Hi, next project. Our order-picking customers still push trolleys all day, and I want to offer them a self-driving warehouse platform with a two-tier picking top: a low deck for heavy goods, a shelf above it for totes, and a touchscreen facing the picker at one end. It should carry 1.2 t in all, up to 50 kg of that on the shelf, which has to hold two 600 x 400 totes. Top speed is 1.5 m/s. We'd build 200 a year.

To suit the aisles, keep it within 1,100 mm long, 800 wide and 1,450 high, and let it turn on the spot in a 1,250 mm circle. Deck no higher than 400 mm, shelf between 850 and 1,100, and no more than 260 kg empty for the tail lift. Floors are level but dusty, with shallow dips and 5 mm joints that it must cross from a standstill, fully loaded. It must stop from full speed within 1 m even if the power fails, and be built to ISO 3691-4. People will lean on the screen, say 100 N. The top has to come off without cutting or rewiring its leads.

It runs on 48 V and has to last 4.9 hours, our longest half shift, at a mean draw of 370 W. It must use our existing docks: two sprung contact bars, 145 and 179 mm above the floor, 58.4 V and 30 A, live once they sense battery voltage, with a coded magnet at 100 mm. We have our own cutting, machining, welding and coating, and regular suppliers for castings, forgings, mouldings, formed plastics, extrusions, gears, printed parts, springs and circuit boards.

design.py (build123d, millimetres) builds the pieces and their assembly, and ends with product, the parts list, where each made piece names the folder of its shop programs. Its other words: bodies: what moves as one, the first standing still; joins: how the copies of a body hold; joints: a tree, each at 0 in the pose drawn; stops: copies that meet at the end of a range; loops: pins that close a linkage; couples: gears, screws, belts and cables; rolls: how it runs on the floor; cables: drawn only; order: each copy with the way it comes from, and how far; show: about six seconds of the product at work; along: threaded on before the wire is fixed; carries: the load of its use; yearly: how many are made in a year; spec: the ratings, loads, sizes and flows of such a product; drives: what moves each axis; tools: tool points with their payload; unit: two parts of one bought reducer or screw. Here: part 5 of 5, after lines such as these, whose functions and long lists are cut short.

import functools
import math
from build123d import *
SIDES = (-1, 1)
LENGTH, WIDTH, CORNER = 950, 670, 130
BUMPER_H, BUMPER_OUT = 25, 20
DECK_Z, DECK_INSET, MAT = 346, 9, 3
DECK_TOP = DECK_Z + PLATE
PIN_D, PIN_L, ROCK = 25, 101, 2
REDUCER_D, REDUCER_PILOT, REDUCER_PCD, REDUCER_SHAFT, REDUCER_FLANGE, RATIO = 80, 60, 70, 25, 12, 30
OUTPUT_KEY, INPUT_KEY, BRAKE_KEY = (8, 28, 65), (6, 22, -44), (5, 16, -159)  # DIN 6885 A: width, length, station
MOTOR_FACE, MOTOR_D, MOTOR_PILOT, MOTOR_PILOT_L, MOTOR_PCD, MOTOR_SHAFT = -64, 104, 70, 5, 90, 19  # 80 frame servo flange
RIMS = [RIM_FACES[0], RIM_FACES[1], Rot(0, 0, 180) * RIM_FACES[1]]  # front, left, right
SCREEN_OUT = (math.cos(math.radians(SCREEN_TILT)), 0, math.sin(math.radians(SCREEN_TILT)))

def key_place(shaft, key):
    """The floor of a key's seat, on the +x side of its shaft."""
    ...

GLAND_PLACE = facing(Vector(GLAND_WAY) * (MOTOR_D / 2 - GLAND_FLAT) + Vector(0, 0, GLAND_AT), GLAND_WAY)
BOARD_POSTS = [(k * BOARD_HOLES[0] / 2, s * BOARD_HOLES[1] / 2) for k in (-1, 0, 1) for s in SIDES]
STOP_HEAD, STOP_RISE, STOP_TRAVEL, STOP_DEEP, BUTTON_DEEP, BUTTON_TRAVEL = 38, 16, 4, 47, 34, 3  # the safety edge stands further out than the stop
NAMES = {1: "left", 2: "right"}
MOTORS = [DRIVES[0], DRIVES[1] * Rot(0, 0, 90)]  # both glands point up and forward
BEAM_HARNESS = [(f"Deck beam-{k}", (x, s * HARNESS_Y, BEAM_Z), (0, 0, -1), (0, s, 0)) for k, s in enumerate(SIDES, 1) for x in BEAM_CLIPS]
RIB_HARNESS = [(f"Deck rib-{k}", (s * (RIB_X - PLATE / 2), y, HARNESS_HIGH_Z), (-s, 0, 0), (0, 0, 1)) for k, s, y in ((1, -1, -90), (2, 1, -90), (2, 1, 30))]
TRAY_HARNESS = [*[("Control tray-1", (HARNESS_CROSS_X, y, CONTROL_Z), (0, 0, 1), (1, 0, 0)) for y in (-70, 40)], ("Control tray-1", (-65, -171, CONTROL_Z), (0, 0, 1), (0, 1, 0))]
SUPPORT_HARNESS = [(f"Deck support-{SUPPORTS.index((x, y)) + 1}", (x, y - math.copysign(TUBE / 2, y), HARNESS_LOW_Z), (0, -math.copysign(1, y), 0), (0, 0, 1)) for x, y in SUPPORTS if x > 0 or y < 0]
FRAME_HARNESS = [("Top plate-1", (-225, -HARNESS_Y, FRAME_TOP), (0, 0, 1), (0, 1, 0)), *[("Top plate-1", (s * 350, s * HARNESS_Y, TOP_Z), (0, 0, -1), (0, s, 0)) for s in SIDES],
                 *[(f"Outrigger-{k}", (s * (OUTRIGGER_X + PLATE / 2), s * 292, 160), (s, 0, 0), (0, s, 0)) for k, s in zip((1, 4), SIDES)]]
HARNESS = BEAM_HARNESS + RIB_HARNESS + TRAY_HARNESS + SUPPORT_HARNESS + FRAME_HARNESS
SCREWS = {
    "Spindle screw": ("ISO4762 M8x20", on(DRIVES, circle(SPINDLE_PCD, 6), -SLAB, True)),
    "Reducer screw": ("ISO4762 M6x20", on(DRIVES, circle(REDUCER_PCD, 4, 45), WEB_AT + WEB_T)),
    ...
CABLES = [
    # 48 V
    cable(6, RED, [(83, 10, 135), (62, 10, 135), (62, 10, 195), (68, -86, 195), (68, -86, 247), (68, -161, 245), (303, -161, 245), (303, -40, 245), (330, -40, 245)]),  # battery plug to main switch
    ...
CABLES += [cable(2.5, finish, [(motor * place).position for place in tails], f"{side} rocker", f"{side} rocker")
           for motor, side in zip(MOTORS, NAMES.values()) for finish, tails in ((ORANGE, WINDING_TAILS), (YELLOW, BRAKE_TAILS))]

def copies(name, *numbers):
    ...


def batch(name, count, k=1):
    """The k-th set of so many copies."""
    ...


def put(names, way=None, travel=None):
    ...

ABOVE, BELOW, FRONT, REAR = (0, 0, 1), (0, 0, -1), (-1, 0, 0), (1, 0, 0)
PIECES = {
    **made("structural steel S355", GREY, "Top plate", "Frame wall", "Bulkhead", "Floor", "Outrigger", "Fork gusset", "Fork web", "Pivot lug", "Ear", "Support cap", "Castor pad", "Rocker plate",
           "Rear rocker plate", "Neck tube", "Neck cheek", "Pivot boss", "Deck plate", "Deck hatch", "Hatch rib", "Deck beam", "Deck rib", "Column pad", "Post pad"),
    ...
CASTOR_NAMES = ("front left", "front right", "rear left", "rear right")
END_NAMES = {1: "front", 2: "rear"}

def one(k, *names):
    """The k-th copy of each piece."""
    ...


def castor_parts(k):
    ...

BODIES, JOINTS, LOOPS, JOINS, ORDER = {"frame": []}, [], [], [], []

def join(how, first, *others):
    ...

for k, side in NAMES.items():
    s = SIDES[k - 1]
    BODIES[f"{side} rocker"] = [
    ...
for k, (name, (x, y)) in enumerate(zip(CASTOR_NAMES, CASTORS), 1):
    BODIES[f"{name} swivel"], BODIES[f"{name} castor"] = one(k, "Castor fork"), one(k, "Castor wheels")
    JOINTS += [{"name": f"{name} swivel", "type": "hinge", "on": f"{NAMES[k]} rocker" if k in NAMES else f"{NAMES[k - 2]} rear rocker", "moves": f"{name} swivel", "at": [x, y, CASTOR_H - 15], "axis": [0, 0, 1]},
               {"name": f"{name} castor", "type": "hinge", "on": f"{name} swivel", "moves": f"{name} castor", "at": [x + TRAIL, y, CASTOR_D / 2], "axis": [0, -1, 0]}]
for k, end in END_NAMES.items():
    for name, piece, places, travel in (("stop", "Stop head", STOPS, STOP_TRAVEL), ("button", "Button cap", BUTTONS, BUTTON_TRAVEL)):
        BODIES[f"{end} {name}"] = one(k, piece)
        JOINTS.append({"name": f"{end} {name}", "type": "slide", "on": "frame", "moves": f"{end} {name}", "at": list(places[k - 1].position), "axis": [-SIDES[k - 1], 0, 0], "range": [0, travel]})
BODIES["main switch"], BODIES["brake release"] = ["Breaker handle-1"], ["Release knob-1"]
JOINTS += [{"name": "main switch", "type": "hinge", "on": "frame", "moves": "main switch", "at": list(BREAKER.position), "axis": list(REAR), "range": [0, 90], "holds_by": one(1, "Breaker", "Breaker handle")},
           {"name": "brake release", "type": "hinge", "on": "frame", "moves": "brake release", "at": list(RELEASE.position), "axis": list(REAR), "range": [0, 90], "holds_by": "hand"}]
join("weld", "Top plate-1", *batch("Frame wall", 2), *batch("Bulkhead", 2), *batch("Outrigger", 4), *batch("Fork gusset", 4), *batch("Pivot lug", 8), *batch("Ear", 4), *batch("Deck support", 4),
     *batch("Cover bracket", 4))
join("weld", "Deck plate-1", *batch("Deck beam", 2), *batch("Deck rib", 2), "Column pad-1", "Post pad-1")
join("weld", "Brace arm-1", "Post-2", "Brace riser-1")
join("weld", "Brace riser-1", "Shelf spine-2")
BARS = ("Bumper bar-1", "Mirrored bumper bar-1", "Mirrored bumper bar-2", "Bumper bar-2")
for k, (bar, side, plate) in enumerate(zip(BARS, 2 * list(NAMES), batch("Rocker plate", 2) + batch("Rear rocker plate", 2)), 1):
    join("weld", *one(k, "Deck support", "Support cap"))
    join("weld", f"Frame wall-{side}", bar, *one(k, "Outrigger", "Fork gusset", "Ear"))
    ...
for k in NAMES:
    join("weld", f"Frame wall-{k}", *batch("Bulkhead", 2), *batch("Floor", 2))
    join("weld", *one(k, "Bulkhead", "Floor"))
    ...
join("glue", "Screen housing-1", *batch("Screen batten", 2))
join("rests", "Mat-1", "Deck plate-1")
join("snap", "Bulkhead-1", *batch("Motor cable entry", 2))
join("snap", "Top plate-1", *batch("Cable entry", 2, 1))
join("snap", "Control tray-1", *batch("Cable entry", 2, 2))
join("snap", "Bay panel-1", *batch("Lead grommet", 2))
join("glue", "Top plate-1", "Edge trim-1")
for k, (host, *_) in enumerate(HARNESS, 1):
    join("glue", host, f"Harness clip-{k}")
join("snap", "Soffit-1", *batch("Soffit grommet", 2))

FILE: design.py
join("press", "Control tray-1", *batch("Standoff", len(BOARD_POSTS)))
join("snap", "Cable bush-1", "Deck plate-1")
join("snap", "Safety controller-1", "Equipment rail-1")


def group(name, *steps):
    ORDER.append({"group": name, "steps": list(steps)})


def stick(clips):
    return [put(f"Harness clip-{HARNESS.index(clip) + 1}", clip[2], 20) for clip in clips]


def all_of(name):
    return batch(name, len(SCREWS[name][1]))


group("frame", put("Top plate-1"), put(batch("Frame wall", 2), BELOW, 200), put(batch("Bulkhead", 2), BELOW, 200), put(batch("Floor", 2), BELOW, 30),
      put(batch("Outrigger", 4) + batch("Fork gusset", 4), BELOW, 200), put(batch("Pivot lug", 8), BELOW, 200), put(batch("Fork web", 4), BELOW, 200), put(batch("Ear", 4), BELOW, 200),
      put(batch("Cover bracket", 4), BELOW, 200), put(list(BARS), BELOW, 60), put(batch("Deck support", 4), ABOVE, 30), put(batch("Support cap", 4), ABOVE, 30))
for k, side in NAMES.items():
    out, inward = (0, SIDES[k - 1], 0), (0, -SIDES[k - 1], 0)
    key_way, gland_way = (tuple(round(v, 3) for v in (MOTORS[k - 1] * place).z_axis.direction) for place in (key_place(MOTOR_SHAFT, INPUT_KEY), GLAND_PLACE))
    group(f"{side} rotor", put(f"Motor shaft-{k}"), put(f"Rotor-{k}", inward, 130), put(one(k, "Front bearing inner", "Front bearing outer"), out, 60),
          put(one(k, "Rear bearing inner", "Rear bearing outer"), inward, 80), put(one(k, "Input key", "Brake key"), key_way, 40))
    group(f"{side} motor", put(f"Motor housing-{k}"), put([f"Stator-{k}", *batch("End winding", 2, k)], inward, 70), put(f"@{side} rotor", inward, 150), put(f"Wave spring-{k}", inward, 80),
          put(f"Motor shield-{k}", inward, 80), put(one(k, "Brake body", "Brake disc"), inward, 70), put(batch("Brake screw", 3, k), inward, 80), put(f"Brake cover-{k}", inward, 70),
          put(batch("Shield screw", 4, k), inward, 90), put(f"Brake socket-{k}", inward, 30), put(one(k, "Encoder case", "Encoder disc"), inward, 30),
          put([*batch("Encoder screw", 2, k), f"Disc screw-{k}"], inward, 30), put(f"Encoder cap-{k}", inward, 20), put(f"Motor gland-{k}", gland_way, 30), put(f"Flange O-ring-{k}", out, 50),
          put(one(k, "Reducer case", "Reducer input", "Reducer output"), out, 50), put(batch("Motor screw", 4, k), out, 170), put(f"Output key-{k}", REAR, 60))
    near, far = 2 * k - 1, 2 * k
    group(f"{side} wheel", put(f"Hub-{k}"), put(f"Tyre-{k}", out, 70), put(f"Hub seal-{k}", inward, 30), put(one(near, "Wheel bearing inner", "Wheel bearing outer"), out, 70),
          put(one(k, "Bearing spacer", "Inner spacer"), out, 60), put(one(far, "Wheel bearing inner", "Wheel bearing outer"), out, 40))
    for name, plate, corner, bush, chamfered in ((f"{side} rocker", f"Rocker plate-{k}", k, near, (0, -1, 0)), (f"{side} rear rocker", f"Rear rocker plate-{k}", k + 2, far, (0, 1, 0))):
        group(f"{name} weldment", put(plate), put(f"Pivot boss-{corner}", out, 80), put(f"Castor pad-{corner}", BELOW, 130), put(f"Neck tube-{corner}", out, 80),
              put(f"Neck cheek-{corner}", out, 40))
        group(name, put(f"@{name} weldment"), put(f"Pivot bush-{2 * corner - 1}", inward, 80), put(f"Pivot bush-{2 * corner}", out, 50), put(f"Link bush-{bush}", chamfered, 90),
              put(castor_parts(corner), BELOW, 130), put(batch("Castor screw", 4, corner), BELOW, 160))
    group(f"{side} link", put(f"Link plate-{near}"), put(batch("Link pin", 2, k), out, 40), put(batch("Link circlip", 2, near), inward, 20))
    group(f"{side} bogie", put(f"@{side} rocker"), put(f"@{side} link", inward, 90), put(f"@{side} rear rocker", out, 140), put(f"Link plate-{far}", out, 80), put(batch("Link circlip", 2, far), out, 80),
          put(f"Spindle-{k}", out, 80), put(batch("Spindle screw", 6, k), inward, 90), put(f"@{side} motor", inward, 170), put(batch("Reducer screw", 4, k), out, 70), put(f"Coupling driver-{k}", out, 50),
          put(f"@{side} wheel", out, 90), put(f"Circlip-{k}", out, 30), put(f"Coupling ring-{k}", out, 30), put(f"Hub cap-{k}", out, 50), put(batch("Cap screw", 6, k), out, 30))
group("power tray", put("Power tray-1"),
      put([*batch("Servo drive", 2), *batch("Contactor", 2), *one(1, "Charge relay", "Precharge resistor", "Charge fuse", "Brake resistor", "Standby battery", "Return block")], ABOVE, 30),
      put(all_of("Power unit screw"), ABOVE, 110))
group("bay panel", put("Bay panel-1"), put(batch("Lead grommet", 2), FRONT, 20), put("Dock sensor-1", FRONT, 60), put("Sensor nut-1", REAR, 30), put("Sensor nut-2", FRONT, 50))
group("charging plate", put("Charge block-1"), put(batch("Charge strip", 2), FRONT, 30), put(all_of("Strip screw"), FRONT, 40), put(batch("Contact sleeve", 2), REAR, 30), put(batch("Ring terminal", 2), REAR, 30),
      put(batch("Spring washer", 4), REAR, 30), put(batch("Strip nut", 4), REAR, 30), put("Charge bracket-1", REAR, 30), put(all_of("Charge block screw") + all_of("Charge corner screw"), FRONT, 40))
group("control tray", put("Control tray-1"), put(batch("Standoff", len(BOARD_POSTS)), BELOW, 30), put(batch("Cable entry", 2, 2), ABOVE, 30), *stick(TRAY_HARNESS),
      put(one(1, "Converter 24 V", "Converter 12 V", "Fuse holder", "Computer", "Router", "Speaker", "Deck connector", "Equipment rail", "Interface board"), ABOVE, 40),
      put(all_of("Control unit screw") + all_of("Rail screw") + all_of("Board screw"), ABOVE, 70), put("Safety controller-1", ABOVE, 70))
group("rear waist", put("Rear waist-1"), put(one(1, "Breaker", "Breaker handle"), FRONT, 70), put(all_of("Breaker screw"), REAR, 30), put(one(1, "Release switch", "Release knob"), REAR, 50),
      put("Release nut-1", FRONT, 70), put(copies("Fan", 2, 3), FRONT, 70), put(batch("Fan filter", 2), REAR, 30), put(all_of("Fan screw")[4:], REAR, 50), put(batch("Fan nut", 8), FRONT, 50),
      put(batch("Filter cover", 2), REAR, 30))
group("soffit", put("Soffit-1"), put(batch("Light strip", 2) + batch("Foam tape", 2) + batch("End foam tape", 2) + batch("Soffit grommet", 2), BELOW, 20))
for k, end in END_NAMES.items():
    group(f"{end} hatch", put(f"Deck hatch-{k}"), put(batch("Hatch rib", 3, k), BELOW, 30))
group("deck weldment", put("Deck plate-1"), put([*batch("Deck beam", 2), "Column pad-1", "Post pad-1"], BELOW, 60), put(batch("Deck rib", 2), BELOW, 60))
for k, end in END_NAMES.items():
    ahead, behind, out, inward = (SIDES[k - 1], 0, 0), (-SIDES[k - 1], 0, 0), (0, SIDES[k - 1], 0), (0, -SIDES[k - 1], 0)
    blocks = batch("Band block", 6, k)
    group(f"{end} scanner", put(f"Scanner plate-{k}"), put(f"Scanner-{k}", ABOVE, 30), put(batch("Scanner screw", 3, k), BELOW, 30), put(batch("Levelling column", 3, k), ABOVE, 100))
    group(f"{end} inset", put(f"Inset panel-{k}"), put(f"Depth camera-{k}", behind, 30), put(batch("Camera screw", 2, k), behind, 50))
    group(f"{end} band", put(f"Band end-{k}"), put(blocks[:2], behind, 160), put(one(k, "Stop body", "Stop head"), ahead, 30), put(f"Stop nut-{k}", behind, 150),
          put(f"Stop contacts-{k}", behind, 150), put(one(k, "Button body", "Button cap"), ahead, 50), put(f"Button nut-{k}", behind, 150))
    group(f"{NAMES[k]} band", put(f"Band side-{k}"), put([*blocks[2:], f"Antenna-{k}"], inward, 30))
    group(f"{end} cover", put(f"{end.title()} cover-1"), put(batch("Cover tongue", 2, k), behind, 30), put(f"End safety edge-{k}", ahead, 160), put(batch("End edge screw", 3, k), behind, 200))
    group(f"{NAMES[k]} cover", put(f"Side cover-{k}"), put(f"Side safety edge-{k}", out, 30), put(batch("Side edge screw", 3, k), inward, 40))
group("deck", put("@deck weldment"), put("Cable bush-1", ABOVE, 20), *stick(BEAM_HARNESS + RIB_HARNESS), put(["@front inset"], BELOW, 70), put(["@rear inset"], BELOW, 70), put(["Side camera-1", *batch("Side lamp", 2, 1)], BELOW, 70),
      put(["Side camera-2", *batch("Side lamp", 2, 2)], BELOW, 70), put(all_of("Fitting screw"), ABOVE, 30))
group("shelf frame", put("Mast plate-1"), put(batch("Shelf spine", 2), ABOVE, 30), put("Column head-1", BELOW, 30), put(batch("Shelf arm", 8) + batch("Shelf tie", 4), ABOVE, 50),
      put(["End rail-1", *batch("Side rail", 2)], ABOVE, 50), put(batch("Post", 2), BELOW, 30),
      put(batch("Post foot", 2), BELOW, 30), put("Brace riser-1", BELOW, 30), put("Brace arm-1", BELOW, 60))
RIM_WAYS = [tuple(round(v, 4) for v in rim.z_axis.direction) for rim in RIMS]
group("shelf carrier", put("@shelf frame"), put("Column plug-2", BELOW, 30), put(all_of("Head screw"), BELOW, 60), put("Mast-1", ABOVE, 40), put(all_of("Mast screw"), BELOW, 40),
      *[put(batch("Rim bush", 4, k), way, 30) for k, way in enumerate(RIM_WAYS, 1)])
group("screen housing", put("Screen housing-1"), put(batch("Screen batten", 2), SCREEN_OUT, 30))
group("column window", put("Column window-1"), put("Column camera-1", FRONT, 40), put("Camera nut-1", REAR, 40))
ORDER += [put("@frame"), *stick(FRAME_HARNESS), put(batch("Buffer", 4), BELOW, 200), put(batch("Motor cable entry", 2), REAR, 20), put(batch("Cable entry", 2, 1), ABOVE, 110),
          put("Edge trim-1", FRONT, 20), put("Fan-1", REAR, 60), put("Fan guard-1", REAR, 60), put(batch("Fan screw", 4), REAR, 60), put("Battery plug-1", FRONT, 30), put(all_of("Connector screw"), FRONT, 50)]
for k, side in NAMES.items():
    out = (0, SIDES[k - 1], 0)
    ORDER += [put(f"@{side} bogie", BELOW, 200), put(copies("Pivot pin", k, k + 2), out, 160), {"put": copies("Keeper", k, k + 2), "path": [[0, 0, 10], [0, 80 * out[1], 0]]},
              put(batch("Keeper screw", 2, k) + batch("Keeper screw", 2, k + 2), out, 70)]
ORDER += [put("Belly plate-1", BELOW, 40), put(all_of("Belly screw"), BELOW, 40),
          put("@power tray", FRONT, 350), put(all_of("Power tray screw"), ABOVE, 300), put("@bay panel", FRONT, 60), put("@charging plate", FRONT, 60), put(batch("End plate screw", 4, 1), FRONT, 60),
          put(batch("Battery slide", 2), REAR, 350), put(all_of("Slide screw"), ABOVE, 300), put("Battery-1", REAR, 380), put("Battery retainer-1", REAR, 60),
          put(batch("End plate screw", 4, 2) + all_of("Battery screw"), REAR, 60),
          put("@front scanner", (-0.707, -0.707, 0), 180), put("@rear scanner", (0.707, 0.707, 0), 180), put(all_of("Levelling screw"), ABOVE, 120),
          put("Ledge-1", ABOVE, 120), put([*batch("Waist side", 2), "Front waist-1"], ABOVE, 120), put("@rear waist", ABOVE, 120),
          put(all_of("Waist screw"), ABOVE, 120), put("Inertial sensor-1", ABOVE, 120),
          put(all_of("Sensor screw"), ABOVE, 120), put("@control tray", ABOVE, 120), put(all_of("Control tray screw"), ABOVE, 120),
          *[put(f"Harness clip-{HARNESS.index(clip) + 1}", ABOVE, 90) for clip in SUPPORT_HARNESS], put("@soffit", ABOVE, 40),
          put("@deck", ABOVE, 60), put(all_of("Deck screw"), ABOVE, 80)]
for k, end in END_NAMES.items():
    ahead, out = (SIDES[k - 1], 0, 0), (0, SIDES[k - 1], 0)
    ORDER += [put(f"@{end} band", ahead, 200), put(f"@{NAMES[k]} band", out, 60), put(f"@{end} cover", ahead, 220), put(batch("End cover screw", 2, k), ahead, 40)]
for name, place in zip(batch("End cover screw", 4, 2), SCREWS["End cover screw"][1][4:]):
    ORDER.append(put(name, tuple(round(v, 4) for v in place.z_axis.direction), 40))
for k, side in NAMES.items():
    out = (0, SIDES[k - 1], 0)
    ORDER += [put(f"@{side} cover", out, 60), put(batch("Side cover screw", 4, k), out, 40)]
ORDER += [put(all_of("Band screw"), ABOVE, 30), put("@front hatch", ABOVE, 60), put("@rear hatch", ABOVE, 60), put("Mat-1", ABOVE, 30), put("Column plug-1", ABOVE, 30), put(all_of("Plug screw"), ABOVE, 60), put("Column-1", ABOVE, 60),
          put("@shelf carrier", ABOVE, 80), put(all_of("Column screw"), REAR, 40), put(all_of("Foot screw"), ABOVE, 60), put("@column window", FRONT, 100), put(all_of("Window screw"), FRONT, 40),
          put("Shelf skin-1", ABOVE, 230), *[put(batch("Shelf screw", 4, k), way, 30) for k, way in enumerate(RIM_WAYS, 1)],
          put("@screen housing", ABOVE, 70), put(all_of("Housing screw"), REAR, 70), put("Touchscreen-1", SCREEN_OUT, 60),
          put("Screen bezel-1", SCREEN_OUT, 30), put(all_of("Bezel screw"), SCREEN_OUT, 30)]

product = {
    "name": "Warehouse mobile robot with picking top",
    "yearly": 200,
    "pieces": PIECES,
    "bodies": BODIES,
    "joins": JOINS,
    "joints": JOINTS,
    "loops": LOOPS,
    "stops": [{"joint": f"{side} rocker", "at": way * ROCK, "between": [f"Rocker plate-{k}", buffer]} for k, side in NAMES.items() for way, buffer in zip(SIDES, batch("Buffer", 2, k))],
    "couples": [{"follows": f"{side} rotor", "drive": f"{side} wheel", "ratio": RATIO, "between": one(k, "Reducer input", "Reducer output"), "unit": True} for k, side in NAMES.items()],
    # 2.4 and 6 N m through 30:1 at 90%; 1.5 m/s on the 200 mm wheel
    "drives": [{"joint": f"{side} wheel", "by": one(k, "Stator", "Rotor"), "rated": 65, "peak": 160, "speed": 860, "brake": True} for k, side in NAMES.items()],
    "rolls": {"along": [-1, 0, 0], "wheels": [*[[f"{side} wheel", f"Tyre-{k}"] for k, side in NAMES.items()],
                                              *[[f"{name} castor", f"Castor wheels-{k}"] for k, name in enumerate(CASTOR_NAMES, 1)]]},
    "tools": [{"on": "Deck plate-1", "at": [0, 0, DECK_TOP + MAT], "payload_kg": 1200}],
    "carries": [{"on": ["Deck plate-1", *batch("Deck hatch", 2)], "newtons": 11800}, {"on": ["Shelf skin-1"], "newtons": 500}],
    # Rails
    #   48 V   battery, 80 A and 160 A peak, through its plug on 10 mm2 to two poles of the main switch, a four-pole 63 A breaker in the rear waist. The dock comes in by the other two,
    #          so OFF or a trip cuts off both sources. Two contactors in series feed the drives (52 A together, 130 A peak). The first closes half a second early and charges the drives
    #          through the precharge resistor. From 61 V the right drive's chopper turns up to 2.4 kW of braking into the brake resistor. A 10 A fuse guards the thin leads to both converters.
    #   Dock   58.4 V, 30 A on 6 mm2: upper strip, charge relay, 40 A fuse, main switch; lower strip, main switch. The open relay keeps the strips dead.
    #          Closed, it shows the pack's voltage, on which the dock starts. A pack too flat to run the controller is slid out and charged on the bench.
    #   24 V   converter, 10 A, to the interface board, which fuses the branches: safety controller with scanners, contactor and relay coils and brakes 3.4 A,
    #          drive logic and the standby battery's charger 0.8 A, lights and fans 0.8 A.
    #   12 V   converter, 10 A: computer 4 A, with the screen behind the deck connector, and router 0.5 A.
    #   5 V    the computer's USB ports for cameras, inertial sensor and speaker; each drive for its encoder; the board's regulator for its own controller.
    # Loads and inputs
    #   left and right motor (26 A, 65 A peak)   own servo drive (30 A, 75 A peak), 9 mm cable of 4 mm2 cores through the gland to the drive's plug
    #   left and right brake (0.83 A each)       two safe outputs of the safety controller, one in each pole, through the release switch; 4 mm cables
    #   release switch                           while its key is held turned, it puts the brakes on the standby battery and holds the stop circuit open, so a dead robot can be pushed.
    #                                            That feed runs through the third contact of both stops: letting go of the key, or either stop, applies the brakes
    #   left and right encoder                   input of the same drive, 5 mm cable; the second channel goes on to the safety controller
    #   stops, buttons, safety edges, scanners   inputs of the safety controller, one yellow cable each; the scans go by Ethernet and the router's switch to the computer
    #   contactor coils, safe torque off         safe outputs. In a stop the drives brake under the speed monitor; at rest, after 1 s, or at once if they don't slow down,
    #                                            both contactors open, the torque goes off and the brakes lose their current. Fully laden, from 1.5 m/s, they stop it in 0.7 m
    #                                            at any friction from 0.4 up, either way; the protective fields add the way run in the reaction time, and are set by a braking trial on the floor in use
    #   brake resistor's thermal switch          in series with the first contactor's coil: a chopper that sticks on loses its supply
    #   charge relay's coil, dock sensor         a safe output, on only while the computer asks for charge, the sensor sees the dock, the wheels stand and no stop is pressed.
    #                                            The relay opens before the robot moves off; pushed off, it opens within the stroke of the dock's sprung contacts. The board reports a relay that sticks
    #   three fans, light strips                 switched outputs of the interface board. Two fans blow filtered air in at the rear waist, past computer and converters and down over the drives;
    #                                            the third lets it out of the power bay into the drive bay. The electrics stand under a slight pressure, which keeps the floor's dust out
    #   interface board, battery's protection    the computer's two RS-485 ports
    #   cameras, inertial sensor, speaker        computer, one grey cable each; antennas on the router
    "cables": CABLES,
    "order": ORDER,
    "show": [{"light": True, "seconds": 0.5}, {"move": {"roll": 900}, "seconds": 2.2}, {"move": {"front button": BUTTON_TRAVEL}, "seconds": 0.3}, {"move": {"front button": 0}, "seconds": 0.3},
             {"move": {f"{name} swivel": 180 for name in CASTOR_NAMES}, "seconds": 0.8}, {"move": {"roll": 0}, "seconds": 2.2}],
    "spec": {"size": [None, WIDTH + 2 * BUMPER_OUT, 1300], "grams": 200000, "volts": 48, "watts": 370, "run_hours": 4.9},
}
